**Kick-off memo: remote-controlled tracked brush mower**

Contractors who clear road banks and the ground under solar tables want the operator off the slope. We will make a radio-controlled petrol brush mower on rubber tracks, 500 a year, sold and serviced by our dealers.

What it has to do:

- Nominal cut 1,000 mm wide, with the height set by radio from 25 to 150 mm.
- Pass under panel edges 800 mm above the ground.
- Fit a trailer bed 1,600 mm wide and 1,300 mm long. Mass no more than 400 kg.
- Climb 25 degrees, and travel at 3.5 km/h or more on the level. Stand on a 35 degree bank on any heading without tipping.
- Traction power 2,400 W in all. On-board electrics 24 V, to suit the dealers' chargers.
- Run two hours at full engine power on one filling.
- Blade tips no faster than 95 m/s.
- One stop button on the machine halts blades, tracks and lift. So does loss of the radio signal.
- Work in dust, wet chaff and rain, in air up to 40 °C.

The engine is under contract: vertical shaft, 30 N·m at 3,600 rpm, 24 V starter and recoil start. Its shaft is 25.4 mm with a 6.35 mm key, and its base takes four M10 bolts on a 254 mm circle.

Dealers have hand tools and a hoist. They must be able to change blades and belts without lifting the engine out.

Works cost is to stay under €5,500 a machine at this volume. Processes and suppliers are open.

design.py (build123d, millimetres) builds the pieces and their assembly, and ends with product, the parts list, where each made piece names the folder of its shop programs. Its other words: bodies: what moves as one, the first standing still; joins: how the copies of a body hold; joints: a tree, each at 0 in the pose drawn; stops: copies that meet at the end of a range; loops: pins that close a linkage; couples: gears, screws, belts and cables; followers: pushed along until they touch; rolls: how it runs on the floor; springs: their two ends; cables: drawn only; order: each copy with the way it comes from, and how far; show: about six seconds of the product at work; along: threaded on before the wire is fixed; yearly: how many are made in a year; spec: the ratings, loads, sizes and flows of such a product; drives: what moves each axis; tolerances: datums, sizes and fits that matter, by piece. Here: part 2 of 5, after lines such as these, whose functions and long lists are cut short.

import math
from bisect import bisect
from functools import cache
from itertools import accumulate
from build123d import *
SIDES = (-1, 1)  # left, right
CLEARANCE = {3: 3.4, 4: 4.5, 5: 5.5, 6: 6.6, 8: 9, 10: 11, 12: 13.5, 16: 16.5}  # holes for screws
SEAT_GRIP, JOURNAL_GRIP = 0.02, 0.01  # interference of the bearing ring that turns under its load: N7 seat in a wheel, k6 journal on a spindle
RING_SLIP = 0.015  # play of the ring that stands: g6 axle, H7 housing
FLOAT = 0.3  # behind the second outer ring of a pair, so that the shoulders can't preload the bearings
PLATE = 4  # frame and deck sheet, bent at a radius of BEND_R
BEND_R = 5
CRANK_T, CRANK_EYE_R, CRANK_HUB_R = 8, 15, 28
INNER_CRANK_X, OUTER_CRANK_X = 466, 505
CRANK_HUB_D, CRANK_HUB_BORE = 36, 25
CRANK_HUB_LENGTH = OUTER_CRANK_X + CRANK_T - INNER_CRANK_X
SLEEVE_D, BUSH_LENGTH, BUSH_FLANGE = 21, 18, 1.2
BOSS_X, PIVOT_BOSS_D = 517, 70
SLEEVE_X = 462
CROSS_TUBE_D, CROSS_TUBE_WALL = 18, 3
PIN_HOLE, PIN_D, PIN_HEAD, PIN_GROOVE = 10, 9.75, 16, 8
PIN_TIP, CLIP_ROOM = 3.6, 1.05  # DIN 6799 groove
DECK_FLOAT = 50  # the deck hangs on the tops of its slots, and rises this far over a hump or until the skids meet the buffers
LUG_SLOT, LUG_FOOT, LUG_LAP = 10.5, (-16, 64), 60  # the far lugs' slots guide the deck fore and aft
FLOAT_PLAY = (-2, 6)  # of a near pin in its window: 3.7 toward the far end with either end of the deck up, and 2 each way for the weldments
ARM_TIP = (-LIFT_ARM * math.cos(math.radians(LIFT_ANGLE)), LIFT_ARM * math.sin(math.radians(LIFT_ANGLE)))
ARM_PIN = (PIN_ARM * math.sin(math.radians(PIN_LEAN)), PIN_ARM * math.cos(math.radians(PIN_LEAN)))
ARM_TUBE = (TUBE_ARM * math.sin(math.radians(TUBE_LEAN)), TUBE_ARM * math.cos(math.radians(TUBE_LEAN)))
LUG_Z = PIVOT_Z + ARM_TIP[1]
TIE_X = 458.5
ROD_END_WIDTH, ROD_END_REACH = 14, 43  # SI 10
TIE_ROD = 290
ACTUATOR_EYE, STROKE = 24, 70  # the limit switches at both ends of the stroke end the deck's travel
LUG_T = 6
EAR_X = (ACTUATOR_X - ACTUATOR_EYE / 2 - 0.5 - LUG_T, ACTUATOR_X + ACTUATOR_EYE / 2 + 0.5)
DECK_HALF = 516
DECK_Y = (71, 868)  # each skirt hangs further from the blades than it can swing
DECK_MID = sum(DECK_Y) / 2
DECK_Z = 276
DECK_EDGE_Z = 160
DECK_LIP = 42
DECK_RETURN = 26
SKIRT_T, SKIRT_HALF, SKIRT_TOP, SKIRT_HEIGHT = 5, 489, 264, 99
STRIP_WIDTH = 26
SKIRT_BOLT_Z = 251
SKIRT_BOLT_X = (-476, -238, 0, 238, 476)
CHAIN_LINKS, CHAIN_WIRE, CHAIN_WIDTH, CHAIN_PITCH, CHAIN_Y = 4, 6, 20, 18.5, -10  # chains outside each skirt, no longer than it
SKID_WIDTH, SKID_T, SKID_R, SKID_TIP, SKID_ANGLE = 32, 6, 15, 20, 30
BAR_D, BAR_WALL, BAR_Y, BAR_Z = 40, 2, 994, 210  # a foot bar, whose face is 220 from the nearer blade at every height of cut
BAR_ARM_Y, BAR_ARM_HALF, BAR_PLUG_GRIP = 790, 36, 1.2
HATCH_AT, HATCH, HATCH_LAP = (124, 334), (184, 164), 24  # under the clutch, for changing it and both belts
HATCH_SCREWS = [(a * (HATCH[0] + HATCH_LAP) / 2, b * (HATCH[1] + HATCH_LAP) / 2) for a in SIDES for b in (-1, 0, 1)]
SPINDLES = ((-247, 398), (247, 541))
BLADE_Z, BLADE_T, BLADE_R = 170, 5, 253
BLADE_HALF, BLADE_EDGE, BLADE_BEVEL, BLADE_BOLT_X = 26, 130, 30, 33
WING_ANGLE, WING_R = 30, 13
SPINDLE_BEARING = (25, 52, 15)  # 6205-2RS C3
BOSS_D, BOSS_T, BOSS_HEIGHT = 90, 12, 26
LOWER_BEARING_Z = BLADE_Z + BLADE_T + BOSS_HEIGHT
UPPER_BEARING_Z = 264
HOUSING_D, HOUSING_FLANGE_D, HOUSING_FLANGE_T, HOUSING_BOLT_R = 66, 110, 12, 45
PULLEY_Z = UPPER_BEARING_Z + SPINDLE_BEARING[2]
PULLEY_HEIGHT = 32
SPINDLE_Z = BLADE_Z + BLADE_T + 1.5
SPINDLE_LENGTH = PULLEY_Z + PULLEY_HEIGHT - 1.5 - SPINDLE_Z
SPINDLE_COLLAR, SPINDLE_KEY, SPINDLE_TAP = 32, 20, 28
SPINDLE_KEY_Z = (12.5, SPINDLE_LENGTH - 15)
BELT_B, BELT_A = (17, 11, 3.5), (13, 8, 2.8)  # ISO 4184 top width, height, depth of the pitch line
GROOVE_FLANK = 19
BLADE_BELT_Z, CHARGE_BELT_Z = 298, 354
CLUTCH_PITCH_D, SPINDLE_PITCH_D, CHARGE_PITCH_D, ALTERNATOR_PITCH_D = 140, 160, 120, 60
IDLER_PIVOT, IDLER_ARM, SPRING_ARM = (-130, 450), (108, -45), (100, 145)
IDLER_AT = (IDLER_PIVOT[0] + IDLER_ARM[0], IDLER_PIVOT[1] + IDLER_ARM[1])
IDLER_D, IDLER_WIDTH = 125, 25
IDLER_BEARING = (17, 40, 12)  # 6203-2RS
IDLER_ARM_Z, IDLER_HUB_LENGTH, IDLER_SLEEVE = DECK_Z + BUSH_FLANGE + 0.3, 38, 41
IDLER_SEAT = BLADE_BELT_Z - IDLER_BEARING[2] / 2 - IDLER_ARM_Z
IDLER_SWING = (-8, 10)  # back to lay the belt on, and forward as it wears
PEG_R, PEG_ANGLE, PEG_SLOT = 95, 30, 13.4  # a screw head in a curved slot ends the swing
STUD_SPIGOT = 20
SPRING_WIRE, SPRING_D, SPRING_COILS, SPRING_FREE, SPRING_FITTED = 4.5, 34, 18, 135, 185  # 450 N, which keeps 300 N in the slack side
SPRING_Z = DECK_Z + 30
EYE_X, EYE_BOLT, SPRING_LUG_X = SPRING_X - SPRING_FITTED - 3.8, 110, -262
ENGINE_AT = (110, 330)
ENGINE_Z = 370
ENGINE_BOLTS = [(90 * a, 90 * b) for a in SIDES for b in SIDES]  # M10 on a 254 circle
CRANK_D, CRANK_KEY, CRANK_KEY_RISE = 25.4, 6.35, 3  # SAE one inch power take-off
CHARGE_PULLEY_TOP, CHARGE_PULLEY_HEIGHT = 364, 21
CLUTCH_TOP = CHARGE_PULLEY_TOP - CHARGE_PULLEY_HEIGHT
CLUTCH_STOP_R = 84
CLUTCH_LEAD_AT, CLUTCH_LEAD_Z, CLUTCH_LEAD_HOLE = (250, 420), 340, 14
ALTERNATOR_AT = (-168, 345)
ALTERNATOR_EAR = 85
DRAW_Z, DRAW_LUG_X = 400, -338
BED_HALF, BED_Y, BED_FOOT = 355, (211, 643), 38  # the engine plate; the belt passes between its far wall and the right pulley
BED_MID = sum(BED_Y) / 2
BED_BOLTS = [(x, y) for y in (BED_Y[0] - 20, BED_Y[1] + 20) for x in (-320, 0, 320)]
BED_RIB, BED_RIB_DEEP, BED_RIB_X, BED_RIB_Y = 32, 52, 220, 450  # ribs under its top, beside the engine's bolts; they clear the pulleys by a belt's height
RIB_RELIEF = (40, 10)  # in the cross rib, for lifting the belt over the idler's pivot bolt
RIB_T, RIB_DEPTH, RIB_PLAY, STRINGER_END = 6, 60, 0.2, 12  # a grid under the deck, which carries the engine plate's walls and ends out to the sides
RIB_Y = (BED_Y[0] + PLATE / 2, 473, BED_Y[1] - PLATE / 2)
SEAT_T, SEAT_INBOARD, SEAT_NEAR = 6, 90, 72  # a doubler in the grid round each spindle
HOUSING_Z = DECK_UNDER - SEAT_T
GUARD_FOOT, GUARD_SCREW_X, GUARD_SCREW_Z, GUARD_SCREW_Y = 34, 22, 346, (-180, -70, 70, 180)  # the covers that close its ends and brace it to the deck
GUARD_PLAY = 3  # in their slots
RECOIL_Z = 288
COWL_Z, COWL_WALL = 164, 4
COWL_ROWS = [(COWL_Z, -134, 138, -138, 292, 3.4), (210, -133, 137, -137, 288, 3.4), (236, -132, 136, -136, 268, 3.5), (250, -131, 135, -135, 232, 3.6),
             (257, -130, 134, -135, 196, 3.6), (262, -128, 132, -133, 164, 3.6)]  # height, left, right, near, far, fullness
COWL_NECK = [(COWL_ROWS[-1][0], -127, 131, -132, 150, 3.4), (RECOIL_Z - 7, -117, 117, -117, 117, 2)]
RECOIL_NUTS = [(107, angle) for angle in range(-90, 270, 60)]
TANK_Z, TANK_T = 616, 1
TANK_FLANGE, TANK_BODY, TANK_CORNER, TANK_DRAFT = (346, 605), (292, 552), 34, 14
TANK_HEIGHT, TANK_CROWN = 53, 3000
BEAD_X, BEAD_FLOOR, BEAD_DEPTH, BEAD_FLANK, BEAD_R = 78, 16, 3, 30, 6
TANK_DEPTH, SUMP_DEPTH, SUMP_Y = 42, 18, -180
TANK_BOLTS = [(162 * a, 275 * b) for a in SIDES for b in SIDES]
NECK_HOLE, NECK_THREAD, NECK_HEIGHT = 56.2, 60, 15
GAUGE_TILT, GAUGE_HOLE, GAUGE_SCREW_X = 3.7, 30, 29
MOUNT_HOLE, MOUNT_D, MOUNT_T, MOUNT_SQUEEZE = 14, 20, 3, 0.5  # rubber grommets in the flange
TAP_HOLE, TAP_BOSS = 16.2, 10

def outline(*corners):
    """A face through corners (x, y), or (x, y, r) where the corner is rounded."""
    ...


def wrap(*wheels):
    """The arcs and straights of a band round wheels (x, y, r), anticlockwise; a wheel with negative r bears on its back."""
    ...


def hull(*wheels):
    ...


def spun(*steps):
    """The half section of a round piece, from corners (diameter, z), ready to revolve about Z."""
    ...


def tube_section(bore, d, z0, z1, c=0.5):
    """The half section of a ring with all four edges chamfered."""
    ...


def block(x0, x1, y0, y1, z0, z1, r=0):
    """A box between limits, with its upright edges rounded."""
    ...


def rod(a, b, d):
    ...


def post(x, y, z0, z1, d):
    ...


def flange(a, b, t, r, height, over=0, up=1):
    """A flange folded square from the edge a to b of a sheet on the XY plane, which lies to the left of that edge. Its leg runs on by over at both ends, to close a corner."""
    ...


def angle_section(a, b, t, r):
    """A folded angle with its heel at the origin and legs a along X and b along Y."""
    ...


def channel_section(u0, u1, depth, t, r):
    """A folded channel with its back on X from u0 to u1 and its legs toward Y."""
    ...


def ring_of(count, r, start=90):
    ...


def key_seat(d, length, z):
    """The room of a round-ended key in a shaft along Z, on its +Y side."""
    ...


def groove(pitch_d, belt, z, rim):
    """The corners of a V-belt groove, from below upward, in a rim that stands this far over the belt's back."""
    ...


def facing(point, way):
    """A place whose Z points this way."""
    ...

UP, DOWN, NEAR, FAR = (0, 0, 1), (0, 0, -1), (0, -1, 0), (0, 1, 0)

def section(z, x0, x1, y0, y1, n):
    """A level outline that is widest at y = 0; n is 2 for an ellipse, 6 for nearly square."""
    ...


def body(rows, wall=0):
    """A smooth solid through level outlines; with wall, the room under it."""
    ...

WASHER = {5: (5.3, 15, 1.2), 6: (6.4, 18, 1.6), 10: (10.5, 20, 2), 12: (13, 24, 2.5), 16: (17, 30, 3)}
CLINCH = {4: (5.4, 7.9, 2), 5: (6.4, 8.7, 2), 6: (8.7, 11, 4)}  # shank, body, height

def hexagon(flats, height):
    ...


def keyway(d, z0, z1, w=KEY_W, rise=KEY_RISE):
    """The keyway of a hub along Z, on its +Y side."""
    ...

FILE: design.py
# ---------------------------------------------------------------- Deck lift

def crank_plate(arms, pins, tube=False):
    """A plate on a crank's hub; each arm runs round the given eyes."""
    with BuildPart() as plate:
        with BuildSketch():
            for eyes in arms:
                add(hull((0, 0, CRANK_HUB_R), *((*eye, CRANK_EYE_R) for eye in eyes)))
            Circle(CRANK_HUB_D / 2 + 0.1, mode=Mode.SUBTRACT)
            with Locations(pins):
                Circle(PIN_HOLE / 2, mode=Mode.SUBTRACT)
            if tube:
                with Locations(ARM_TUBE):
                    Circle(CROSS_TUBE_D / 2 + 0.1, mode=Mode.SUBTRACT)
        extrude(amount=CRANK_T)
    return plate.part


def make_lift_arm():
    return crank_plate([[ARM_TIP]], [ARM_TIP])


def make_tie_lever():
    return crank_plate([[ARM_PIN]], [ARM_PIN])


def make_bell_crank():
    return crank_plate([[ARM_TIP], [ARM_TUBE, ARM_PIN]], [ARM_TIP, ARM_PIN], True)


def make_rocker_lever():
    return crank_plate([[ARM_TUBE, ARM_PIN]], [ARM_PIN], True)


def bushed_hub(n, t):
    """A tube n long, with a seat for a plate t thick at each end."""
    d, bore = CRANK_HUB_D, CRANK_HUB_BORE
    with BuildPart() as tube:
        revolve(spun((bore + 1, 0), (d - 1, 0), (d, 0.5), (d, t), (d + 4, t), (d + 4, n - t), (d, n - t), (d, n - 0.5), (d - 1, n), (bore + 1, n), (bore, n - 0.5), (bore, 0.5)))
    return tube.part


def make_crank_hub():
    return bushed_hub(CRANK_HUB_LENGTH, CRANK_T)


def make_bush():
    """The flange's underside is z = 0."""
    d = CRANK_HUB_BORE + 0.06
    with BuildPart() as bush:
        revolve(spun((SLEEVE_D + 0.6, -BUSH_LENGTH), (d - 0.8, -BUSH_LENGTH), (d, 1 - BUSH_LENGTH), (d, 0), (32, 0), (32, BUSH_FLANGE), (SLEEVE_D + 0.6, BUSH_FLANGE), (SLEEVE_D, BUSH_FLANGE - 0.3), (SLEEVE_D, 0.3 - BUSH_LENGTH)))
    return bush.part


def pivot_sleeve(length):
    """Its M16 bolt is tightened to 100 N m."""
    with BuildPart() as sleeve:
        revolve(tube_section(CLEARANCE[16], SLEEVE_D - 0.14, 0, length, 0.4))
    return sleeve.part


def make_pivot_sleeve():
    return pivot_sleeve(BOSS_X - SLEEVE_X)


def make_cross_tube():
    with BuildPart() as tube:
        with BuildSketch():
            Circle(CROSS_TUBE_D / 2)
            Circle(CROSS_TUBE_D / 2 - CROSS_TUBE_WALL, mode=Mode.SUBTRACT)
        extrude(amount=OUTER_CRANK_X + CRANK_T, both=True)
    return tube.part


# Each clevis pin goes in from inboard: the x of its head's underside and of its clip
TIE_FACE = TIE_X - ROD_END_WIDTH / 2
DECK_PIN = (OUTER_CRANK_X - 0.3, DECK_HALF + LUG_T + 2 * WASHER[10][2] + 0.6)
DECK_WASHER_X = (OUTER_CRANK_X + CRANK_T + 0.5, *(DECK_HALF + LUG_T + 0.3 + k * WASHER[10][2] for k in (0, 1)))  # moved from side to side of the lug to suit the welded deck
TIE_PIN = (TIE_FACE - 0.3, INNER_CRANK_X + CRANK_T + 0.3)
ROCKER_PIN = (TIE_FACE - 0.3, OUTER_CRANK_X + CRANK_T + 0.3)
EAR_PIN = (EAR_X[0] - 0.3, EAR_X[1] + LUG_T + 0.3)


def clevis_pin(span):
    grip = span[1] - span[0]
    with BuildPart() as pin:
        revolve(spun((0, -3), (PIN_HEAD - 1, -3), (PIN_HEAD, -2.5), (PIN_HEAD, 0), (PIN_D, 0), (PIN_D, grip), (PIN_GROOVE, grip), (PIN_GROOVE, grip + CLIP_ROOM), (PIN_D, grip + CLIP_ROOM),
                     (PIN_D, grip + PIN_TIP - 0.7), (PIN_D - 1.4, grip + PIN_TIP), (0, grip + PIN_TIP)))
    return pin.part


def make_deck_pin():
    return clevis_pin(DECK_PIN)


def make_tie_pin():
    return clevis_pin(TIE_PIN)


def make_rocker_pin():
    return clevis_pin(ROCKER_PIN)


def make_ear_pin():
    return clevis_pin(EAR_PIN)


def make_rod_end():
    """The eye lies along X, the tapped shank along Z."""
    with BuildPart() as end:
        add([rod((-5.2, 0, 0), (5.2, 0, 0), 28), rod((-ROD_END_WIDTH / 2, 0, 0), (ROD_END_WIDTH / 2, 0, 0), 15)])
        revolve(spun((0, 10), (10, 10), (15, 17), (15, ROD_END_REACH - 6.5), (19, ROD_END_REACH - 6.5), (19, ROD_END_REACH), (0, ROD_END_REACH)))
        add([rod((-10, 0, 0), (10, 0, 0), PIN_HOLE), post(0, 0, 20, ROD_END_REACH, 10)], mode=Mode.SUBTRACT)
    return end.part


def make_tie_rod():
    with BuildPart() as tie:
        revolve(spun((0, 0), (10, 0), (10, 0.6 - TIE_ROD), (8.8, -TIE_ROD), (0, -TIE_ROD)))
    return tie.part


# The actuator is bought complete. Its origin is the rear eye, with X along the rod and Z along the pins
ACTUATOR_MOTOR_AT = (48, 6, 26)
ACTUATOR_WORM = ((0, -38), (14, -38), (14, -12), (8, -12), (8, -4), (24, -4), (24, 0))


def make_actuator_case():
    with BuildPart() as case:
        extrude(Plane.YZ.offset(19) * outline((-24, -26, 8), (34, -26, 8), (34, 26, 8), (-24, 26, 8)), 58, dir=(1, 0, 0))
        add([rod((77, 0, 0), (235, 0, 0), 34), rod((77, 0, 0), (96, 0, 0), 42), rod((223, 0, 0), (240, 0, 0), 37)])
        add([post(0, 0, -ACTUATOR_EYE / 2, ACTUATOR_EYE / 2, 24), block(0, 19, -12, 12, -ACTUATOR_EYE / 2, ACTUATOR_EYE / 2)])
        add([rod((17, y, z), (19, y, z), 7) for y in (-17, 27) for z in (-20.5, 20.5)])
        add([post(0, 0, -15, 15, PIN_HOLE), rod((84, 0, 0), (240, 0, 0), 20.1)], mode=Mode.SUBTRACT)
        add(Pos(ACTUATOR_MOTOR_AT) * Solid.revolve(spun(*ACTUATOR_WORM, (0, 0)), 360, Axis.Z), mode=Mode.SUBTRACT)
    return case.part


def make_actuator_motor():
    """With the worm on its shaft, drawn at the outside diameter."""
    with BuildPart() as motor:
        revolve(spun(*ACTUATOR_WORM, (56, 0), (56, 84, 5), (22, 84), (20, 89), (0, 89)))
    return motor.part


def make_actuator_rod():
    """Its origin is its own eye."""
    with BuildPart() as ram:
        add([rod((-205, 0, 0), (-6, 0, 0), 20), post(0, 0, -ACTUATOR_EYE / 2, ACTUATOR_EYE / 2, 24)])
        Hole(PIN_HOLE / 2)
    return ram.part


# ---------------------------------------------------------------- Deck

def housing_holes():
    with BuildSketch() as holes:
        Circle(HOUSING_D / 2 + 0.2)
        with Locations(ring_of(4, HOUSING_BOLT_R, 45)):
            Circle(CLEARANCE[8] / 2)
    return holes.sketch


def make_deck_top():
    """Its top face is z = 0; a lip for a skirt hangs at each end."""
    knee, half = BEND_R + PLATE, DECK_HALF - PLATE
    flat, lip, holes = (DECK_Y[1] - DECK_Y[0]) / 2 - PLATE - knee, half - BEND_R - 0.5, housing_holes()
    with BuildPart() as top:
        with BuildSketch():
            Rectangle(2 * half, 2 * flat)
            with Locations((0, -DECK_MID)):
                with Locations(SPINDLES):
                    add(holes, mode=Mode.SUBTRACT)
                with Locations(BED_BOLTS):
                    Circle(CLEARANCE[10] / 2, mode=Mode.SUBTRACT)
                with Locations(IDLER_PIVOT):
                    Circle(CLEARANCE[16] / 2, mode=Mode.SUBTRACT)
                    with PolarLocations(PEG_R, 1, PEG_ANGLE):
                        Circle(CLEARANCE[8] / 2, mode=Mode.SUBTRACT)
                with Locations(HATCH_AT):
                    RectangleRounded(*HATCH, 20, mode=Mode.SUBTRACT)
                    with Locations(HATCH_SCREWS):
                        Circle(CLINCH[6][0] / 2, mode=Mode.SUBTRACT)
                with Locations([(s * (BED_HALF + GUARD_SCREW_X), BED_MID + y) for s in SIDES for y in GUARD_SCREW_Y]):
                    Circle(CLINCH[6][0] / 2, mode=Mode.SUBTRACT)
        extrude(amount=-PLATE)
        add([flange((s * lip, s * flat), (-s * lip, s * flat), PLATE, BEND_R, DECK_LIP, up=-1) for s in SIDES])
        add([rod((x, -DECK_Y[1], SKIRT_BOLT_Z - DECK_Z), (x, DECK_Y[1], SKIRT_BOLT_Z - DECK_Z), CLEARANCE[6]) for x in SKIRT_BOLT_X], mode=Mode.SUBTRACT)
    return top.part


def rib(shape, laps=(), lap_y=0, lap_depth=0):
    """A rib that hangs from y = 0, with a slot about lap_y at each of the places where it is halved with another."""
    with BuildPart() as strip:
        with BuildSketch():
            add(shape)
            for x in laps:
                with Locations((x, lap_y)):
                    Rectangle(RIB_T + RIB_PLAY, lap_depth + RIB_PLAY, mode=Mode.SUBTRACT)
        extrude(amount=RIB_T)
    return strip.part


def make_deck_rib():
    half = DECK_HALF - PLATE
    return rib(outline((-half, 0), (-half, -RIB_DEPTH), (half, -RIB_DEPTH), (half, 0)), (-BED_HALF, BED_HALF), 0, RIB_DEPTH)


def make_deck_stringer():
    half = (RIB_Y[2] - RIB_Y[0] + RIB_T) / 2 + STRINGER_END
    return rib(outline((-half, 0), (-half, -RIB_DEPTH, 4), (half, -RIB_DEPTH, 4), (half, 0)), [y - BED_MID for y in RIB_Y], -RIB_DEPTH, RIB_DEPTH)


def spindle_seat(spindle, near, far):
    """It fills the grid from a stringer inboard, between these two y; the spindle is the origin."""
    (x, y), holes = spindle, housing_holes()
    inboard, outer = -math.copysign(SEAT_INBOARD, x), math.copysign(BED_HALF - RIB_T / 2, x) - x
    with BuildPart() as seat:
        with BuildSketch():
            add(outline((inboard, near - y, 3), (outer, near - y, 3), (outer, far - y, 3), (inboard, far - y, 3)))
            add(holes, mode=Mode.SUBTRACT)
        extrude(amount=SEAT_T)
    return seat.part


def make_left_spindle_seat():
    return spindle_seat(SPINDLES[0], SPINDLES[0][1] - SEAT_NEAR, RIB_Y[1] - RIB_T / 2)


def make_right_spindle_seat():
    return spindle_seat(SPINDLES[1], RIB_Y[1] + RIB_T / 2, RIB_Y[2] - RIB_T / 2)


def make_hatch_cover():
    x, y = (size / 2 + HATCH_LAP for size in HATCH)
    with BuildPart() as cover:
        add(block(-x, x, -y, y, 0, PLATE, HATCH_LAP / 2))
        with Locations(HATCH_SCREWS):
            Hole(CLEARANCE[6] / 2)
    return cover.part


def make_belt_cover():
    """An angle whose heel lies along Y, with its foot toward +X; its air slots pass no finger."""
    slot = CLEARANCE[6] + GUARD_PLAY
    with BuildPart() as cover:
        extrude(Plane.XZ * angle_section(GUARD_FOOT, ENGINE_Z - DECK_Z, PLATE, BEND_R), (BED_Y[1] - BED_Y[0]) / 2, both=True)
        with BuildSketch():
            with Locations([(GUARD_SCREW_X, y) for y in GUARD_SCREW_Y]):
                SlotOverall(slot, CLEARANCE[6])
        extrude(amount=PLATE, mode=Mode.SUBTRACT)
        with BuildSketch(Plane.YZ):
            with Locations([(y, GUARD_SCREW_Z - DECK_Z) for y in GUARD_SCREW_Y]):
                SlotOverall(slot, CLEARANCE[6], rotation=90)
            with Locations((0, 38)):
                with GridLocations(28, 0, 12, 1):
                    SlotOverall(36, 6, rotation=90)
        extrude(amount=PLATE, mode=Mode.SUBTRACT)
    return cover.part


def make_deck_side():
    """Its ends fold round the lips of the top."""
    half = (DECK_Y[1] - DECK_Y[0]) / 2
    with BuildPart() as side:
        extrude(Plane.XZ * channel_section(-half, half, -DECK_RETURN, PLATE, BEND_R), DECK_Z - DECK_EDGE_Z, dir=(0, 1, 0))
    return side.part


def slotted_lug(eyes, slot):
    """The pin is the origin, and bears on the top of the slot."""
    foot = DECK_Z - LUG_LAP - LUG_Z + 6
    with BuildPart() as lug:
        with BuildSketch():
            add(hull(*eyes, *((y, foot, 6) for y in LUG_FOOT)))
            with Locations((0, (PIN_HOLE - LUG_SLOT - DECK_FLOAT) / 2)):
                add(slot, mode=Mode.SUBTRACT)
        extrude(amount=LUG_T)
    return lug.part


def make_deck_lug():
    return slotted_lug([(0, 0, 17)], SlotCenterToCenter(DECK_FLOAT, LUG_SLOT, rotation=90))


def make_float_lug():
    """Its flat-topped window lets the deck pitch."""
    near, far = FLOAT_PLAY
    return slotted_lug([(far, 0, 15), (near, 0, 15)], Pos((near + far) / 2, 0) * RectangleRounded(far - near + LUG_SLOT, DECK_FLOAT + LUG_SLOT, PIN_HOLE / 2))


def make_foot_bar():
    with BuildPart() as bar:
        with BuildSketch():
            Circle(BAR_D / 2)
            Circle(BAR_D / 2 - BAR_WALL, mode=Mode.SUBTRACT)
        extrude(amount=DECK_HALF + LUG_T, both=True)
    return bar.part


def make_bar_plug():
    """Its head bears on the tube's end, at z = 0, and its ribs are squeezed in the bore."""
    bore = BAR_D - 2 * BAR_WALL
    ribs = [corner for z in (-3, -7, -11) for corner in ((bore - 1, z), (bore + BAR_PLUG_GRIP, z), (bore + BAR_PLUG_GRIP, z - 1), (bore - 1, z - 2.5))]
    with BuildPart() as plug:
        revolve(spun((0, 3), (BAR_D, 3, 2), (BAR_D, 0), (bore - 1, 0), *ribs, (bore - 1, -15), (bore - 9, -15), (bore - 9, 0), (0, 0)))
    return plug.part


def make_foot_bar_arm():
    """It laps the outside of the deck's side; the bar is the origin."""
    root, r = BAR_ARM_Y - BAR_Y + 6, BAR_ARM_HALF - 6
    with BuildPart() as arm:
        extrude(hull((0, 0, BAR_D / 2 + 8), (root, r, 6), (root, -r, 6)), LUG_T)
        Hole(BAR_D / 2 + 0.2)
    return arm.part


def make_skid():
    """A runner along Y with both tips turned up; the deck's side stands on z = 0."""
    half, a = (DECK_Y[1] - DECK_Y[0]) / 2, math.radians(SKID_ANGLE)
    tip = lambda r: (half + r * math.sin(a) + SKID_TIP * math.cos(a), SKID_R - r * math.cos(a) + SKID_TIP * math.sin(a))
    knee = lambda r: (half + r * math.tan(a / 2), SKID_R - r, r)
    end = [knee(SKID_R + SKID_T), tip(SKID_R + SKID_T), tip(SKID_R), knee(SKID_R)]
    with BuildPart() as skid:
        extrude(Plane.YZ * outline(*end, *((-y, *rest) for y, *rest in end[::-1])), SKID_WIDTH / 2, both=True)
    return skid.part


def skirt_plate(top, height, t):
    with BuildPart() as plate:
        add(block(-SKIRT_HALF, SKIRT_HALF, top - height, top, 0, t, 3))
        with Locations([(x, 0) for x in SKIRT_BOLT_X]):
            Hole(CLEARANCE[6] / 2)
    return plate.part


def make_skirt():
    return skirt_plate(SKIRT_TOP - SKIRT_BOLT_Z, SKIRT_HEIGHT, SKIRT_T)


def make_skirt_strip():
    return skirt_plate(STRIP_WIDTH / 2, STRIP_WIDTH, PLATE)


def make_skirt_chain():
    """Its wire is drawn square. The first link stands on edge about the origin, and is welded to the strip by its flank at z = 0."""
    with BuildPart() as link:
        with BuildSketch():
            SlotOverall(CHAIN_PITCH - 0.5 + 2 * CHAIN_WIRE, CHAIN_WIDTH, rotation=90)
            SlotOverall(CHAIN_PITCH - 0.5, CHAIN_WIDTH - 2 * CHAIN_WIRE, rotation=90, mode=Mode.SUBTRACT)
        extrude(amount=CHAIN_WIRE / 2, both=True)
    with BuildPart() as chain:
        add([Pos(0, -k * CHAIN_PITCH, CHAIN_WIDTH / 2) * Rot(0, 90 * (k % 2 == 0), 0) * link.part for k in range(CHAIN_LINKS)])
    return chain.part


def make_engine_plate():
    """A hat section over the belts; its top face is z = 0."""
    half, low, t, r = (BED_Y[1] - BED_Y[0]) / 2, DECK_Z - ENGINE_Z, PLATE, BEND_R
    outer = [(half, 0, r + t), (half, low + t, r), (half + BED_FOOT, low + t), (half + BED_FOOT, low), (half - t, low, r + t), (half - t, -t, r)]
    with BuildPart() as plate:
        extrude(Plane.YZ * outline(*outer, *((-y, *rest) for y, *rest in outer[::-1])), BED_HALF, both=True)
        with BuildSketch():
            with Locations((0, -BED_MID)):
                with Locations(ENGINE_AT):
                    Circle(40.2)
                    with Locations(ENGINE_BOLTS):
                        Circle(CLEARANCE[10] / 2)
                with Locations(ALTERNATOR_AT):
                    SlotCenterToCenter(30, 76)
                    with Locations([(0, s * ALTERNATOR_EAR) for s in SIDES]):
                        SlotCenterToCenter(30, CLEARANCE[10])
                with Locations(BED_BOLTS):
                    Circle(CLEARANCE[10] / 2)
                with Locations(CLUTCH_LEAD_AT):
                    Circle(CLUTCH_LEAD_HOLE / 2)
        extrude(amount=low, mode=Mode.SUBTRACT)
    return plate.part


BED_INSIDE, BED_CORNER = (BED_Y[1] - BED_Y[0]) / 2 - PLATE, BEND_R + 1


def bed_rib(*lower_edge):
    """The outline of a rib between the engine plate's walls, with its top corners cut off for their bends."""
    half, c = BED_INSIDE, BED_CORNER
    return outline((half, -c), (half - c, 0), (c - half, 0), (-half, -c), *lower_edge)


def make_plate_end_rib():
    """The belt cover is screwed to it."""
    with BuildPart() as end:
        add(rib(bed_rib((-BED_INSIDE, -BED_RIB), (BED_INSIDE, -BED_RIB))))
        with Locations([(y, GUARD_SCREW_Z - ENGINE_Z + PLATE) for y in GUARD_SCREW_Y]):
            Hole(3)  # M6
    return end.part


def make_plate_rib():
    """Deep beside the engine, shallow over the right pulley."""
    lap = BED_RIB_Y - BED_MID
    with BuildPart() as beam:
        add(rib(bed_rib((-BED_INSIDE, -BED_RIB_DEEP), (lap - 10, -BED_RIB_DEEP, 10), (lap + 10, -BED_RIB, 10), (BED_INSIDE, -BED_RIB)), [lap], 0, BED_RIB))
        with Locations((CLUTCH_LEAD_AT[1] - BED_MID, CLUTCH_LEAD_Z - ENGINE_Z + PLATE)):
            Hole(CLUTCH_LEAD_HOLE / 2)
    return beam.part


def make_plate_cross_rib():
    half, (width, depth) = BED_HALF - RIB_T, RIB_RELIEF
    left, right = (IDLER_PIVOT[0] + s * width / 2 for s in SIDES)
    relief = [(left - depth, -BED_RIB, 10), (left, depth - BED_RIB, 10), (right, depth - BED_RIB, 10), (right + depth, -BED_RIB, 10)]
    return rib(outline((-half, 0), (-half, -BED_RIB), *relief, (half, -BED_RIB), (half, 0)), [BED_RIB_X], -BED_RIB, BED_RIB)


def make_draw_lug():
    foot = ENGINE_Z - DRAW_Z
    with BuildPart() as lug:
        extrude(outline((-22, foot), (22, foot), (12, 14, 8), (-12, 14, 8)), LUG_T)
        Hole(CLEARANCE[8] / 2)
    return lug.part


def make_clutch_stop():
    """A finger under the engine plate that keeps the clutch's field from turning."""
    with BuildPart() as finger:
        extrude(outline((-9, 0), (-9, -40, 4), (9, -40, 4), (9, 0)), LUG_T)
    return finger.part


def make_spindle_housing():
    """Its flange bears on the underside of its seat at z = 0."""
    seat, width = SPINDLE_BEARING[1] + RING_SLIP, SPINDLE_BEARING[2]
    low, high, d, t = LOWER_BEARING_Z - HOUSING_Z, UPPER_BEARING_Z - HOUSING_Z, HOUSING_D, HOUSING_FLANGE_T
    with BuildPart() as housing:
        revolve(spun((seat + 1.4, low), (d - 2, low), (d, low + 1), (d, -t - 3), (d + 6, -t), (HOUSING_FLANGE_D - 2, -t), (HOUSING_FLANGE_D, 1 - t), (HOUSING_FLANGE_D, -0.5), (HOUSING_FLANGE_D - 1, 0), (d, 0),
                     (d, high + width - 1), (d - 2, high + width), (seat + 1.4, high + width), (seat, high + width - 0.7), (seat, high), (seat - 6, high), (seat - 6, low + width + FLOAT), (seat, low + width + FLOAT), (seat, low + 0.7)))
        with Locations(ring_of(4, HOUSING_BOLT_R, 45)):
            Hole(4)  # M8
    return housing.part

def make_spindle():
    d, _, width = SPINDLE_BEARING
    low, high, n, journal = LOWER_BEARING_Z - SPINDLE_Z, UPPER_BEARING_Z - SPINDLE_Z, SPINDLE_LENGTH, d + JOURNAL_GRIP
    with BuildPart() as shaft:
        revolve(spun((12, 0), (d - 1.6, 0), (d - 0.04, 0.8), (d - 0.04, low - 0.5), (journal, low), (journal, low + width), (SPINDLE_COLLAR, low + width), (SPINDLE_COLLAR, high), (journal, high), (journal, high + width),
                     (d - 0.04, high + width + 0.5), (d - 0.04, n - 0.8), (d - 1.6, n), (12, n), (12, n - SPINDLE_TAP), (10.2, n - SPINDLE_TAP), (10.2, n - SPINDLE_TAP - 7), (0, n - SPINDLE_TAP - 8.9), (0, SPINDLE_TAP + 8.9), (10.2, SPINDLE_TAP + 7), (10.2, SPINDLE_TAP), (12, SPINDLE_TAP)))
        add([key_seat(d, SPINDLE_KEY, z) for z in SPINDLE_KEY_Z], mode=Mode.SUBTRACT)
    return shaft.part


def make_blade_boss():
    """Its disc carries the blade and keeps grass from the lower bearing."""
    d = SPINDLE_BEARING[0]
    with BuildPart() as boss:
        revolve(spun((d + 1, 0), (BOSS_D - 1, 0), (BOSS_D, 0.5), (BOSS_D, BOSS_T - 1), (BOSS_D - 2, BOSS_T), (50, BOSS_T), (46, BOSS_T + 2), (46, BOSS_HEIGHT - 2), (33, BOSS_HEIGHT - 1), (33, BOSS_HEIGHT), (d + 1, BOSS_HEIGHT), (d, BOSS_HEIGHT - 0.5), (d, 0.5)))
        with Locations([(s * BLADE_BOLT_X, 0) for s in SIDES]):
            Hole(5)  # M10
        add(keyway(d, 0, BOSS_HEIGHT), mode=Mode.SUBTRACT)
    return boss.part


def make_spindle_pulley():
    d, n = SPINDLE_BEARING[0], PULLEY_HEIGHT
    vee = groove(SPINDLE_PITCH_D, BELT_B, BLADE_BELT_Z - PULLEY_Z, 0.5)
    rim, low = vee[0][0], 2 * (BLADE_BELT_Z - PULLEY_Z) - n
    with BuildPart() as pulley:
        revolve(spun((d + 1, 0), (33, 0), (33, 1), (46, 2), (46, low), (rim - 1, low), (rim, low + 0.5), *vee, (rim, n - 0.5), (rim - 1, n), (d + 1, n), (d, n - 0.5), (d, 0.5)))
        add(keyway(d, 0, n), mode=Mode.SUBTRACT)
    return pulley.part


BLADE_LEAD = BLADE_HALF + 10  # the cutting edge stands proud of the bar
BLADE_TIP = math.floor(math.sqrt(BLADE_R**2 - BLADE_LEAD**2))


def blade_blank():
    """A bar with a raised wing at each end; it turns clockwise, seen from above."""
    half = [(BLADE_TIP - BLADE_EDGE - 10, -BLADE_HALF, 5), (BLADE_TIP - BLADE_EDGE, -BLADE_LEAD), (BLADE_TIP, -BLADE_LEAD), (BLADE_TIP - 8, BLADE_HALF)]
    a, r, t = math.radians(WING_ANGLE), WING_R, BLADE_T
    turn = lambda radius, leg: (BLADE_HALF + radius * math.sin(a) + leg * math.cos(a), t + r - radius * math.cos(a) + leg * math.sin(a))
    knee = lambda radius: (BLADE_HALF + radius * math.tan(a / 2), t + r - radius, radius)
    wing = Solid.extrude(Plane.YZ.offset(BLADE_TIP - 8) * outline((BLADE_HALF, 0), knee(r + t), turn(r + t, 28), turn(r, 28), knee(r), (BLADE_HALF, t)), (-95, 0, 0))
    with BuildPart() as blade:
        extrude(outline(*half, *((-x, -y, *rest) for x, y, *rest in half)), t)
        with PolarLocations(0, 2):
            add(wing)
        Hole(6.1)  # centres the blade on its M12 bolt
        with Locations([(s * BLADE_BOLT_X, 0) for s in SIDES]):
            Hole(CLEARANCE[10] / 2)
    return blade.part


def make_blade():
    rise = BLADE_T / math.tan(math.radians(BLADE_BEVEL))
    bevel = Solid.extrude(Plane.YZ.offset(BLADE_R) * outline((-BLADE_LEAD, 0), (rise - BLADE_LEAD, BLADE_T), (-BLADE_LEAD, BLADE_T)), (60 - BLADE_R, 0, 0))
    with BuildPart() as blade:
        add(blade_blank())
        with PolarLocations(0, 2):
            add(bevel, mode=Mode.SUBTRACT)
    return blade.part


def make_idler_arm():
    """The pivot is the origin."""
    spare = math.degrees((PEG_SLOT - 13) / 2 / PEG_R)
    with BuildPart() as arm:
        with BuildSketch():
            add(hull((0, 0, CRANK_HUB_R), (*IDLER_ARM, 20), (*SPRING_ARM, CRANK_EYE_R)))
            for at, d in (((0, 0), CRANK_HUB_D), (IDLER_ARM, STUD_SPIGOT)):
                with Locations(at):
                    Circle(d / 2 + 0.1, mode=Mode.SUBTRACT)
            SlotArc(Edge.make_circle(PEG_R, start_angle=PEG_ANGLE - IDLER_SWING[1] + spare, end_angle=PEG_ANGLE - IDLER_SWING[0] - spare), PEG_SLOT, mode=Mode.SUBTRACT)
        extrude(amount=LUG_T)
    return arm.part


def make_idler_hub():
    return bushed_hub(IDLER_HUB_LENGTH, LUG_T)


def make_idler_sleeve():
    return pivot_sleeve(IDLER_SLEEVE)


def make_idler_stud():
    """It is welded into the arm, whose underside is z = 0."""
    d, top = IDLER_BEARING[0] - RING_SLIP, IDLER_SEAT + IDLER_BEARING[2] - 0.5
    with BuildPart() as stud:
        revolve(spun((10, 0), (STUD_SPIGOT - 1, 0), (STUD_SPIGOT, 0.5), (STUD_SPIGOT, LUG_T), (24, LUG_T), (24, IDLER_SEAT), (d, IDLER_SEAT), (d, top - 0.7), (d - 1.4, top), (10, top)))  # M10
    return stud.part


def make_spring_ear():
    """It stands on the arm; the hole for the spring's hook is the origin."""
    foot = IDLER_ARM_Z + LUG_T - SPRING_Z
    with BuildPart() as ear:
        extrude(outline((0, foot), (26, foot), (26, foot + 8), (12, 11, 10), (-11, 11, 10.5), (-11, -11, 10.5), (0, -11)), LUG_T)
        Hole(4.5)
    return ear.part


def make_idler_spring():
    """A pull spring; its length takes in both hooks."""
    with BuildPart() as spring:
        add(post(0, 0, 0, SPRING_FITTED, SPRING_D))
        Hole(SPRING_D / 2 - SPRING_WIRE)
    return spring.part


def make_eye_bolt():
    """The eye is the origin; the shank points to -X."""
    with BuildPart() as bolt:
        Torus(9.5, 3.5)
        add([rod((-9.5, 0, 0), (-15, 0, 0), 6), rod((-15, 0, 0), (-EYE_BOLT, 0, 0), 8)])
    return bolt.part


def make_idler_pulley():
    """Two pressed shells round a bearing, bought as one; it runs on the belt's back."""
    bore, outside, width = IDLER_BEARING
    seal, h = bore + 0.32 * (outside - bore) + 0.1, IDLER_WIDTH / 2
    half = [(seal, width / 2 - 0.3), (outside - 6, width / 2 - 0.3), (outside - 6, width / 2 + 1.5), (outside + 3, width / 2 + 1.5), (outside + 5, 1.5), (IDLER_D - 3, 1.5), (IDLER_D - 3, h), (IDLER_D + 10, h), (IDLER_D + 10, h - 1.5), (IDLER_D, h - 2.5)]
    with BuildPart() as pulley:
        revolve(spun(*half, *((d, -z) for d, z in half[::-1])))
    return pulley.part


def make_charge_pulley():
    """It sits on the crankshaft above the clutch and drives the alternator."""
    n = CHARGE_PULLEY_HEIGHT
    vee = groove(CHARGE_PITCH_D, BELT_A, CHARGE_BELT_Z - CLUTCH_TOP, 0.7)
    rim = vee[0][0]
    with BuildPart() as pulley:
        revolve(spun((CRANK_D + 1, 0), (44, 0), (46, 1), (rim - 1, 1), (rim, 1.5), *vee, (rim, n - 0.5), (rim - 1, n), (CRANK_D + 1, n), (CRANK_D, n - 0.5), (CRANK_D, 0.5)))
        add(keyway(CRANK_D, 0, n, CRANK_KEY, CRANK_KEY_RISE), mode=Mode.SUBTRACT)
    return pulley.part


def v_belt(belt, *wheels):
    top, height, sink = belt
    root, path = top / 2 - height * math.tan(math.radians(GROOVE_FLANK)), wrap(*wheels)
    way = path[0] % 0
    face = Plane(path[0] @ 0, x_dir=(way.Y, -way.X, 0), z_dir=way) * outline((sink, -top / 2), (sink, top / 2), (sink - height, root), (sink - height, -root))
    with BuildPart() as band:
        sweep(face, Wire(path))
    return band.part


def make_blade_belt():
    """It wraps 148 degrees of the clutch's pulley, and takes the engine's 30 N m with 730 N and 300 N in its strands."""
    return v_belt(BELT_B, (*ENGINE_AT, CLUTCH_PITCH_D / 2), (*SPINDLES[1], SPINDLE_PITCH_D / 2), (*SPINDLES[0], SPINDLE_PITCH_D / 2), (*IDLER_AT, -IDLER_D / 2 - BELT_B[2]))


def make_charge_belt():
    return v_belt(BELT_A, (*ENGINE_AT, CHARGE_PITCH_D / 2), (*ALTERNATOR_AT, ALTERNATOR_PITCH_D / 2))


# ---------------------------------------------------------------- Engine, clutch and alternator, bought complete; the origin is the shaft in the mounting face

CRANK_SHOULDER, CLUTCH_FACE = CHARGE_PULLEY_TOP - ENGINE_Z, BLADE_BELT_Z - 8 - ENGINE_Z
CRANK_END = CLUTCH_FACE + 2
CRANK_BOLT_D = 11.1  # 7/16-20 UNF
DIPSTICK = (Vector(126, -104, 66), Vector(154, -104, 250))
LOOM_EYE = Vector(115, -146, 151)
HOSE_CLIP = Vector(0, -143, 154)
SOLENOID_AT = (-124, -114, 92)
STARTER_AT = (160, -20)
STARTER_D, STARTER_HEAD_Z, STARTER_HOOD_Z = 72, 140, 186
STARTER_EARS, STARTER_EAR_Z = ((22, -29), (30, 24)), 174
STAY_END = Vector(144, -125, 188)
PUMP_BRACKET_X, PUMP_BRACKET_T, PUMP_BOLT = -156, 4, (-20, 247)
STRAP_BOLTS, STRAP_FACE = ((-114, 122), (-70, 120), (-114, 138)), -140
COWL_BEAD = (1.5, 4)  # round the skirt's lower edge: proud, and high
ROPE_AT = (18, -108, 31)
FILTER_AT, FILTER_WAY = Vector(-218, -100, 138), Vector(0.45, 0.1, 0.9).normalized()
PUMP_INLET, PUMP_PULSE, PUMP_OUTLET = Vector(-168, -32, 232), Vector(-168, -32, 204), Vector(-168, 26, 186)


def make_crankcase():
    with BuildPart() as case:
        add([block(-104, 106, -106, 112, 0, 22, 14), block(-82, 104, -124, 112, 22, COWL_Z - 5, 40), block(-86, 108, -128, 112, 72, 80, 44), post(0, 0, -4, 0, 80)])
        add([block(x - 3, x + 3, -129, -115, 30, COWL_Z - 5) for x in (-44, 52, 68)] + [block(-34, 42, -127, -115, 92, 128)])  # ribs and type pad
        add([block(x - 3, x + 3, -127, -115, 30, 76) for x in (-24, 4, 32)] + [block(-44, 52, -128, -115, 132, 136)])  # short ribs under the joint, and a rib over the pad
        with Locations((64, -84)):
            with PolarLocations(0, 3, -70, 60):
                add(block(36, 44, -2.5, 2.5, 76, COWL_Z - 5))  # ribs round the near right corner
        extrude(Face(section(*COWL_ROWS[0])), 5, dir=DOWN)  # back plate of the fan
        add(block(-38, 68, 112, 236, 52, 132, 10))  # cylinder and head
        add([block(-54, 84, y, y + 3, 36, COWL_Z - 5) for y in range(122, 232, 10)])
        extrude(Plane.XZ.offset(-236) * outline((-34, 48, 18), (64, 48, 18), (64, 138, 18), (-34, 138, 18)), 40, dir=FAR, taper=0)  # rocker cover
        add([rod((-38, 205, 100), (-150, 205, 100), 32), block(-190, -144, 170, 228, 76, 172, 12), rod((68, 216, 90), (112, 216, 90), 30)])  # carburettor, exhaust stub
        add([block(106, 150, -36, -4, 20, 40), post(DIPSTICK[0].X, DIPSTICK[0].Y, 30, 66, 34), block(80, 126, -116, -80, 30, 60)])  # starter foot, oil filler boss
        add(block(88, 116, -130, -116, 38, 58, 2))  # keyed plug for ignition, starter coil and clutch
        add(block(PUMP_BRACKET_X + PUMP_BRACKET_T, -100, -4, 18, COWL_Z - 9, COWL_Z - 5))  # arm for the fuel pump's bracket
        add([block(-128, -62, STRAP_FACE, -132, 112, 128), block(-124, -104, STRAP_FACE, -136, 128, 146), block(-84, -62, -132, -100, 112, 128)])  # solenoid strap
        add([post(0, 0, -4, COWL_Z, 35.06), post(0, 0, 26, 140, 150), post(*STARTER_AT, 150, COWL_Z, 44), *(post(x, y, 0, 20, 10) for x, y in ENGINE_BOLTS)], mode=Mode.SUBTRACT)
    return case.part


def make_crankshaft():
    """With its webs, flywheel, fan and key."""
    with BuildPart() as shaft:
        revolve(spun((CRANK_BOLT_D, CRANK_END), (CRANK_D - 2, CRANK_END), (CRANK_D - 0.03, CRANK_END + 1), (CRANK_D - 0.03, CRANK_SHOULDER), (35, CRANK_SHOULDER), (35, 26.1), (130, 26.1), (130, 62), (40, 62), (40, 104), (130, 104), (130, 139.9),
                     (35, 139.9), (35, 170), (196, 170), (196, 206), (180, 206), (180, 210), (60, 210), (60, 270), (0, 270), (0, CRANK_END + 32), (CRANK_BOLT_D, CRANK_END + 32)))
        with PolarLocations(0, 16):
            add(block(56, 88, -1.5, 1.5, 209, 250))
        add(keyway(CRANK_D, CRANK_END + 3, CRANK_SHOULDER - 1, CRANK_KEY - 0.03, 2.7) & block(-9, 9, 8, 20, CRANK_END, 0))
    return shaft.part


def make_crank_bolt():
    with BuildPart() as bolt:
        add([hexagon(16, 7).moved(Pos(0, 0, 3)), post(0, 0, 0, 3, 38), post(0, 0, -28, 0, CRANK_BOLT_D)])
    return bolt.part


def make_cowl():
    """A skirt with a square shoulder, a cone up to the recoil starter's ring, and a spine over the cylinder."""
    neck = lambda wall: Solid.make_loft([section(z - wall * (k == 0), x0 + wall, x1 - wall, y0 + wall, y1 - wall, n) for k, (z, x0, x1, y0, y1, n) in enumerate(COWL_NECK)], True)
    (_, x0, x1, y0, y1, n), (proud, high) = COWL_ROWS[0], COWL_BEAD
    with BuildPart() as cowl:
        add([body(COWL_ROWS), neck(0), post(0, 0, COWL_NECK[1][0], RECOIL_Z, 232)])
        extrude(Face(section(COWL_Z, x0 - proud, x1 + proud, y0 - proud, y1 + proud, n)), high, dir=UP)
        with Locations((STARTER_AT[0] - 14, STARTER_AT[1])):
            add(Solid.revolve(spun((0, COWL_Z + 1), (94, COWL_Z + 1), (92, 215, 30), (44, 258, 20), (0, 258)), 360, Axis.Z))  # hood over the starter's pinion
        extrude(Plane.YZ * outline((90, 225), (262, 225), (236, 248, 20), (160, 272, 30), (90, 274)), 52, both=True)
        add([body(COWL_ROWS, COWL_WALL), neck(COWL_WALL + 2)], mode=Mode.SUBTRACT)
        add([post(0, 0, 270, RECOIL_Z + 1, 190), block(STARTER_AT[0] - 18, 200, -70, 30, COWL_Z, STARTER_HOOD_Z)], mode=Mode.SUBTRACT)
        add(rod((0, -135, 179), (0, -140, 179), 16))
    return cowl.part


def make_cowl_bolt():
    """With the clip that it holds, round the pump's pulse line."""
    with BuildPart() as bolt:
        add([block(-7, 7, -141, -140, HOSE_CLIP.Z + 4, 186), rod(HOSE_CLIP - (7, 0, 0), HOSE_CLIP + (7, 0, 0), 13), rod((0, -141, 179), (0, -142.5, 179), 14), facing((0, -142.5, 179), NEAR) * hexagon(10, 5)])
        add(rod(HOSE_CLIP - (7, 0, 0), HOSE_CLIP + (7, 0, 0), 11.2), mode=Mode.SUBTRACT)
    return bolt.part


def make_recoil_cover():
    """A pressed cage with slots in its top and skirt; its base is z = 0."""
    with BuildPart() as cover:
        revolve(spun((205, 0), (228, 0), (228, 2), (208, 2), (186, 40, 7), (84, 45), (80, 42), (0, 42), (0, 40), (82, 40), (86, 43), (183, 38, 6)))
        with PolarLocations(0, 26):
            add(Solid.extrude(Pos(0, 0, 30) * outline((48, 2), (82, 13), (80, 23), (47, 7)), (0, 0, 20)), mode=Mode.SUBTRACT)
        for first, count in ((-138, 7), (-53, 2), (-18, 7), (42, 7), (102, 7), (162, 7)):
            add([Rot(0, 0, first + 5.5 * k) * block(88, 110, -2.6, 2.6, 7, 31) for k in range(count)], mode=Mode.SUBTRACT)
        add([Rot(0, 0, angle) * post(r, 0, 0, 30, 19) & post(0, 0, 0, 30, 200) for r, angle in RECOIL_NUTS] + [Rot(0, 0, angle) * post(r, 0, 0, 2, 14) for r, angle in RECOIL_NUTS])
        add([Rot(0, 0, angle) * post(r, 0, 2, 40, 15) for r, angle in RECOIL_NUTS], mode=Mode.SUBTRACT)  # scallops for the nuts
        add(rod((ROPE_AT[0], -90, ROPE_AT[2]), ROPE_AT, 16))  # rope guide
    return cover.part


def make_recoil_nut():
    with BuildPart() as nut:
        add([post(0, 0, 0, 1, 13), Pos(0, 0, 1) * hexagon(10, 5), post(0, 0, 6, 8, 6)])
    return nut.part


def make_recoil_handle():
    """Z runs along the rope."""
    with BuildPart() as handle:
        add(block(-33, 33, -10, 10, 6, 24, 4))
        revolve(spun((0, 0), (13, 0), (18, 6), (0, 6)))
        add(block(-28, 28, -5, 5, 21, 24), mode=Mode.SUBTRACT)
    return handle.part


def make_dipstick_tube():
    foot, top = DIPSTICK
    with BuildPart() as tube:
        add([post(foot.X, foot.Y, foot.Z, foot.Z + 12, 32), rod(foot + (0, 0, 6), top - (0, 0, 6), 24), post(top.X, top.Y, top.Z - 14, top.Z, 32)])
        add([block(118, 142, -121, -112, 183, 193), rod(STAY_END - (28, 0, 0), STAY_END, 13)])  # stay
        add([block(118, 122, -120, -116, LOOM_EYE.Z - 2, 184), block(112, 122, -139, -116, LOOM_EYE.Z - 2, LOOM_EYE.Z + 2), rod(LOOM_EYE - (3, 0, 0), LOOM_EYE + (3, 0, 0), 16)])  # tie for the starter's cable
        add(rod(LOOM_EYE - (3, 0, 0), LOOM_EYE + (3, 0, 0), 13), mode=Mode.SUBTRACT)
    return tube.part


def make_dipstick_cap():
    with BuildPart() as cap:
        revolve(spun((0, 0), (46, 0), (46, 17, 3), (0, 18)))
        add([post(x, y, 0, 18, 5) for x, y in ring_of(16, 24)], mode=Mode.SUBTRACT)
    return cap.part


def make_starter():
    with BuildPart() as starter:
        revolve(spun((0, 40), (70, 40, 4), (70, 56), (66, 56), (66, STARTER_HEAD_Z), (0, STARTER_HEAD_Z)))
        add(rod((0, -32, 66), (0, -46, 66), 10))  # supply stud
    return starter.part


def make_starter_head():
    """The die-cast drive end, with a bell over the pinion and ears for the through bolts."""
    with BuildPart() as head:
        revolve(spun((0, STARTER_HEAD_Z), (STARTER_D, STARTER_HEAD_Z), (STARTER_D, 157, 2), (0, 157)))
        with Locations((8, 0)):
            add(Solid.revolve(spun((0, 150), (50, 150), (50, 182, 10), (0, 182)), 360, Axis.Z))
        add([post(x, y, STARTER_HEAD_Z + 4, STARTER_EAR_Z, 17) for x, y in STARTER_EARS])
    return head.part


@cache
def make_flange_head():
    """The head of one of the engine's M6 flange bolts; its shank is left out"""
    with BuildPart() as head:
        add([post(0, 0, 0, 1, 13), Pos(0, 0, 1) * hexagon(10, 5)])
    return head.part


def make_pump_bracket():
    """An upright that carries the fuel pump, with a shield folded across its foot."""
    x, t = PUMP_BRACKET_X, PUMP_BRACKET_T
    with BuildPart() as bracket:
        extrude(Plane.YZ.offset(x) * outline((-30, 134), (18, 134, 6), (18, 256, 8), (-30, 256, 8)), t)
        extrude(Plane.XZ.offset(28) * outline((x - 8, 134, 3), (x + 18, 134, 3), (x + 18, 174, 3), (x - 8, 174, 3)), 3)
    return bracket.part


def make_solenoid():
    with BuildPart() as solenoid:
        revolve(spun((0, 0), (36, 0, 3), (36, 38), (42, 38), (42, 42), (36, 42), (36, 52), (0, 52)))
        add([post(x, 0, 52, 64, 6) for x in (-10, 10)])
    return solenoid.part


@cache
def make_boot(d, height):
    """A rubber cap that grips a live stud d across, whose end is z = 0."""
    with BuildPart() as boot:
        revolve(spun((d, -height), (d + 5, -height), (d + 5, 2.5, 2), (0, 2.5), (0, 0), (d, 0)))
    return boot.part


def make_loom_tie():
    with BuildPart() as tie:
        add([post(0, 0, -2.5, 2.5, 23), block(9, 16, -3, 3, -2.5, 2.5)])
        Hole(10)
    return tie.part


def make_air_box():
    with BuildPart() as box:
        add(block(-204, -146, 62, 232, 172, 252, 12))
        fillet(box.edges().group_by(Axis.Z)[-1], 6)
        for y in (100, 195):
            add(post(-175, y, 252, 258, 12))
            with BuildSketch(Plane.XY.offset(258)):
                with Locations((-175, y)):
                    Circle(16)
                    with PolarLocations(19, 5):
                        Circle(6, mode=Mode.SUBTRACT)
            extrude(amount=7)
    return box.part


def make_fuel_pump():
    with BuildPart() as pump:
        add([rod((-156, 7, 222), (-178, 7, 222), 48), rod((-168, 0, 212), PUMP_PULSE, 8), rod((-168, 0, 232), PUMP_INLET, 8), rod((-168, 12, 214), PUMP_OUTLET, 8)])
    return pump.part


def make_pump_hose():
    start = FILTER_AT + FILTER_WAY * 26
    with BuildPart() as hose:
        with BuildLine():
            Spline(start, PUMP_INLET, tangents=(FILTER_WAY, FAR))
        with BuildSketch(Plane(start, z_dir=FILTER_WAY)):
            Circle(6)
            Circle(3, mode=Mode.SUBTRACT)
        sweep()
    return hose.part


def make_muffler():
    with BuildPart() as muffler:
        add(block(112, 202, 164, 272, 20, 128))
        fillet(muffler.edges(), 16)
        add([block(110, 204, 215, 221, 18, 130) - block(0, 112, 0, 300, 70, 110), rod((160, 250, 60), (160, 284, 60), 26)])
        add([post(x, 190, 127, 134, 10) for x in (126, 174)])  # seats of the guard
        add(rod((160, 262, 60), (160, 284, 60), 23), mode=Mode.SUBTRACT)
    return muffler.part


def make_muffler_guard():
    """Wire hoops over the muffler, crossed by three rings."""
    with BuildPart() as guard:
        for x in (102, 126, 150, 174, 198):
            add([rod((x, 153, 136), (x, 289, 136), 4), rod((x, 154, 10), (x, 154, 137), 3.6), rod((x, 288, 10), (x, 288, 137), 3.6)])
        for z in (24, 78, 131):
            add([rod((98, 151, z), (215, 151, z), 4), rod((98, 291, z), (215, 291, z), 4), rod((213, 150, z), (213, 292, z), 3.6)])
        add([rod((216, y, 10), (216, y, 136), 4) for y in (185, 221, 257)])
    return guard.part


def make_clutch_field():
    """The coil and brake plate, with the fork that straddles the stop finger."""
    top = CLUTCH_TOP - ENGINE_Z
    with BuildPart() as field:
        revolve(spun((44.06, top - 18), (132, top - 18), (132, top - 3), (44.06, top - 3)))
        add(block(60, CLUTCH_STOP_R + 14, -18, 18, top - 8, top - 4, 4))
        add(block(CLUTCH_STOP_R - 10, CLUTCH_STOP_R + 14, -LUG_T / 2 - 0.3, LUG_T / 2 + 0.3, top - 8, top - 4), mode=Mode.SUBTRACT)
        add(block(-8, 8, 64, 78, top - 17, top - 5))  # socket
    return field.part


def make_clutch_rotor():
    """Rotor, armature and pulley, drawn engaged."""
    top, z = CLUTCH_TOP - ENGINE_Z, BLADE_BELT_Z - ENGINE_Z
    vee = groove(CLUTCH_PITCH_D, BELT_B, z, 0.5)
    rim = vee[0][0]
    with BuildPart() as rotor:
        revolve(spun((CRANK_D, CLUTCH_FACE), (60, CLUTCH_FACE), (64, z - 12), (rim, z - 12), *vee, (rim, z + 12), (70, z + 12), (70, z + 15), (140, z + 15), (140, top - 18.2), (44, top - 18.2), (44, top - 2.8), (48, top - 2.8), (48, top), (CRANK_D, top)))
        add(keyway(CRANK_D, CLUTCH_FACE, top, CRANK_KEY, CRANK_KEY_RISE), mode=Mode.SUBTRACT)
    return rotor.part


def make_alternator():
    with BuildPart() as case:
        revolve(spun((17.06, 0), (132, 0), (138, 8), (138, 104), (126, 122, 6), (0, 122), (0, 118), (104, 118), (104, 108), (17.06, 108), (17.06, 92), (94, 92), (94, 14), (17.06, 14)))
        teeth = [(-75, 34), (-1, 34), (5, 50), (35, 50), (43, 38), (75, 38)]
        seam = Solid.extrude(Plane.XZ.offset(75) * outline(*((x + 0.8 * (-1) ** (k > 2), z - 1) for k, (x, z) in enumerate(teeth)), *((x - 0.8 * (-1) ** (k > 2), z + 1) for k, (x, z) in list(enumerate(teeth))[::-1])), (0, 150, 0))
        add(seam - post(0, 0, 0, 60, 135), mode=Mode.SUBTRACT)  # where the two shells meet
        with PolarLocations(71, 2, -40):
            add([block(-6, 6, -9, 9, 54, 82, 3), Pos(0, 0, 82) * hexagon(8, 4), post(1, 0, 20, 54, 5), block(-6, 6, -7, 7, 10, 20, 3)])  # through bolts
        extrude(hull((0, -ALTERNATOR_EAR, 14), (0, 0, 40)), 12)
        extrude(hull((0, ALTERNATOR_EAR, 14), (0, 0, 40)), 12)
        add([block(-90, -60, -10, 10, DRAW_Z - ENGINE_Z - 10, DRAW_Z - ENGINE_Z + 10), rod((20, -60, 92), (20, -82, 92), 14), block(-34, -6, -76, -56, 80, 102, 3)])  # draw boss, output stud, regulator plug
        with PolarLocations(0, 14):
            add([block(36, 50, -4, 4, 114, 124, 2), Rot(0, 0, 13) * block(16, 31, -2, 2, 114, 124)], mode=Mode.SUBTRACT)
        add([post(0, 0, 0, 12, 17.06), *(post(0, s * ALTERNATOR_EAR, 0, 12, CLEARANCE[10]) for s in SIDES), rod((-90, 0, DRAW_Z - ENGINE_Z), (-58, 0, DRAW_Z - ENGINE_Z), 8)], mode=Mode.SUBTRACT)
    return case.part


def make_alternator_rotor():
    z = CHARGE_BELT_Z - ENGINE_Z
    vee = groove(ALTERNATOR_PITCH_D, BELT_A, z, 0.7)
    rim = vee[0][0]
    with BuildPart() as rotor:
        revolve(spun((0, z - 19), (22, z - 19), (22, z - 10), (rim, z - 10), *vee, (rim, z + 10), (26, z + 10), (26, -0.1), (17, -0.1), (17, 14.1), (26, 14.1), (26, 24), (92, 24), (92, 82), (17, 82), (17, 106), (0, 106)))
    return rotor.part


# ---------------------------------------------------------------- Fuel tank, a stock one for generators; its origin is the middle of the seam

def drafted(size, corner, draft, z0, z1, inset, y=0):
    """A rounded box that narrows from z0, where it has the given size less inset, toward z1."""
    lean, off = math.tan(math.radians(draft)) * abs(z1 - z0), inset / math.cos(math.radians(draft))
    with BuildPart() as shape:
        for z, less in ((z0, off), (z1, off + lean)):
            with BuildSketch(Plane((0, y, z))):
                RectangleRounded(size[0] - 2 * less, size[1] - 2 * less, corner - less)
        loft(ruled=True)
    return shape.part


def level(edges, z):
    return [e for e in edges if abs(e.bounding_box().min.Z - z) + abs(e.bounding_box().max.Z - z) < 0.01]


@cache
def tank_top_form(inset):
    """All that lies under the top half's outer skin, or with inset under its inner skin."""
    face, top = TANK_T - inset, TANK_HEIGHT - inset
    floor = BEAD_FLOOR / 2 + inset * math.tan(math.radians(BEAD_FLANK / 2))
    mouth = floor + BEAD_DEPTH / math.tan(math.radians(BEAD_FLANK))
    beads = [(x + u, top - down, r) for x in (BEAD_X, -BEAD_X) for u, down, r in ((mouth, 0, BEAD_R - inset), (floor, BEAD_DEPTH, BEAD_R + inset), (-floor, BEAD_DEPTH, BEAD_R + inset), (-mouth, 0, BEAD_R - inset))]
    axis = Axis((0, 0, TANK_HEIGHT - TANK_CROWN), (1, 0, 0))
    arched = lambda profile: Solid.revolve((Plane.XZ * profile).rotate(axis, -7), 14, axis)
    with BuildPart() as form:
        add(drafted(TANK_BODY, TANK_CORNER, TANK_DRAFT, -2, 62, inset))
        add(arched(outline((-200, -20), (200, -20), (200, top + 0.1), (-200, top + 0.1))), mode=Mode.INTERSECT)
        fillet(form.faces().sort_by(Axis.Z)[-1].edges(), 16 - inset)
        add(arched(outline((-200, -20), (200, -20), (200, top), *beads, (-200, top))), mode=Mode.INTERSECT)
        add(block(-220, 220, -350, 350, -30, face))
        fillet([e for e in level(form.edges(), face) if abs(e.center().X) < 200 and abs(e.center().Y) < 330], 4 + inset)
    return form.part


@cache
def tank_bottom_form(inset):
    """All that lies above the bottom half's outer skin, or with inset above its inner skin."""
    face, floor = inset - TANK_T, inset - TANK_DEPTH
    with BuildPart() as form:
        add(drafted(TANK_BODY, TANK_CORNER, TANK_DRAFT, 2, floor, inset))
        fillet(level(form.edges(), floor), 16 - inset)
        add(drafted((200, 130), 48, 55, 2 - TANK_DEPTH, floor - SUMP_DEPTH, inset, SUMP_Y))
        fillet(level(form.edges(), floor - SUMP_DEPTH), 12 - inset)
        fillet(max((f for f in form.faces() if abs(f.center().Z - floor) < 0.01), key=lambda f: f.area).inner_wires()[0].edges(), 8 + inset)
        add(block(-220, 220, -350, 350, face, 30))
        fillet([e for e in level(form.edges(), face) if abs(e.center().X) < 200 and abs(e.center().Y) < 330], 4 + inset)
    return form.part


GAUGE_PLACE = Pos(0, 0, TANK_HEIGHT - TANK_CROWN) * Rot(GAUGE_TILT, 0, 0) * Pos(0, 0, TANK_CROWN)


def tank_half(form, holes):
    with BuildPart() as half:
        add(form(0))
        add(block(-TANK_FLANGE[0] / 2, TANK_FLANGE[0] / 2, -TANK_FLANGE[1] / 2, TANK_FLANGE[1] / 2, -80, 80, 14), mode=Mode.INTERSECT)
        add(form(TANK_T).moved(Pos()), mode=Mode.SUBTRACT)
        add([*holes, *(post(x, y, -3, 3, MOUNT_HOLE) for x, y in TANK_BOLTS)], mode=Mode.SUBTRACT)
    return half.part


def make_tank_top():
    return tank_half(tank_top_form, [post(0, 0, 40, 60, NECK_HOLE), GAUGE_PLACE * post(0, 0, -5, 5, GAUGE_HOLE), *(GAUGE_PLACE * post(s * GAUGE_SCREW_X, 0, -5, 5, CLEARANCE[4]) for s in SIDES)])


def make_tank_bottom():
    return tank_half(tank_bottom_form, [post(0, SUMP_Y, -70, -50, TAP_HOLE)])
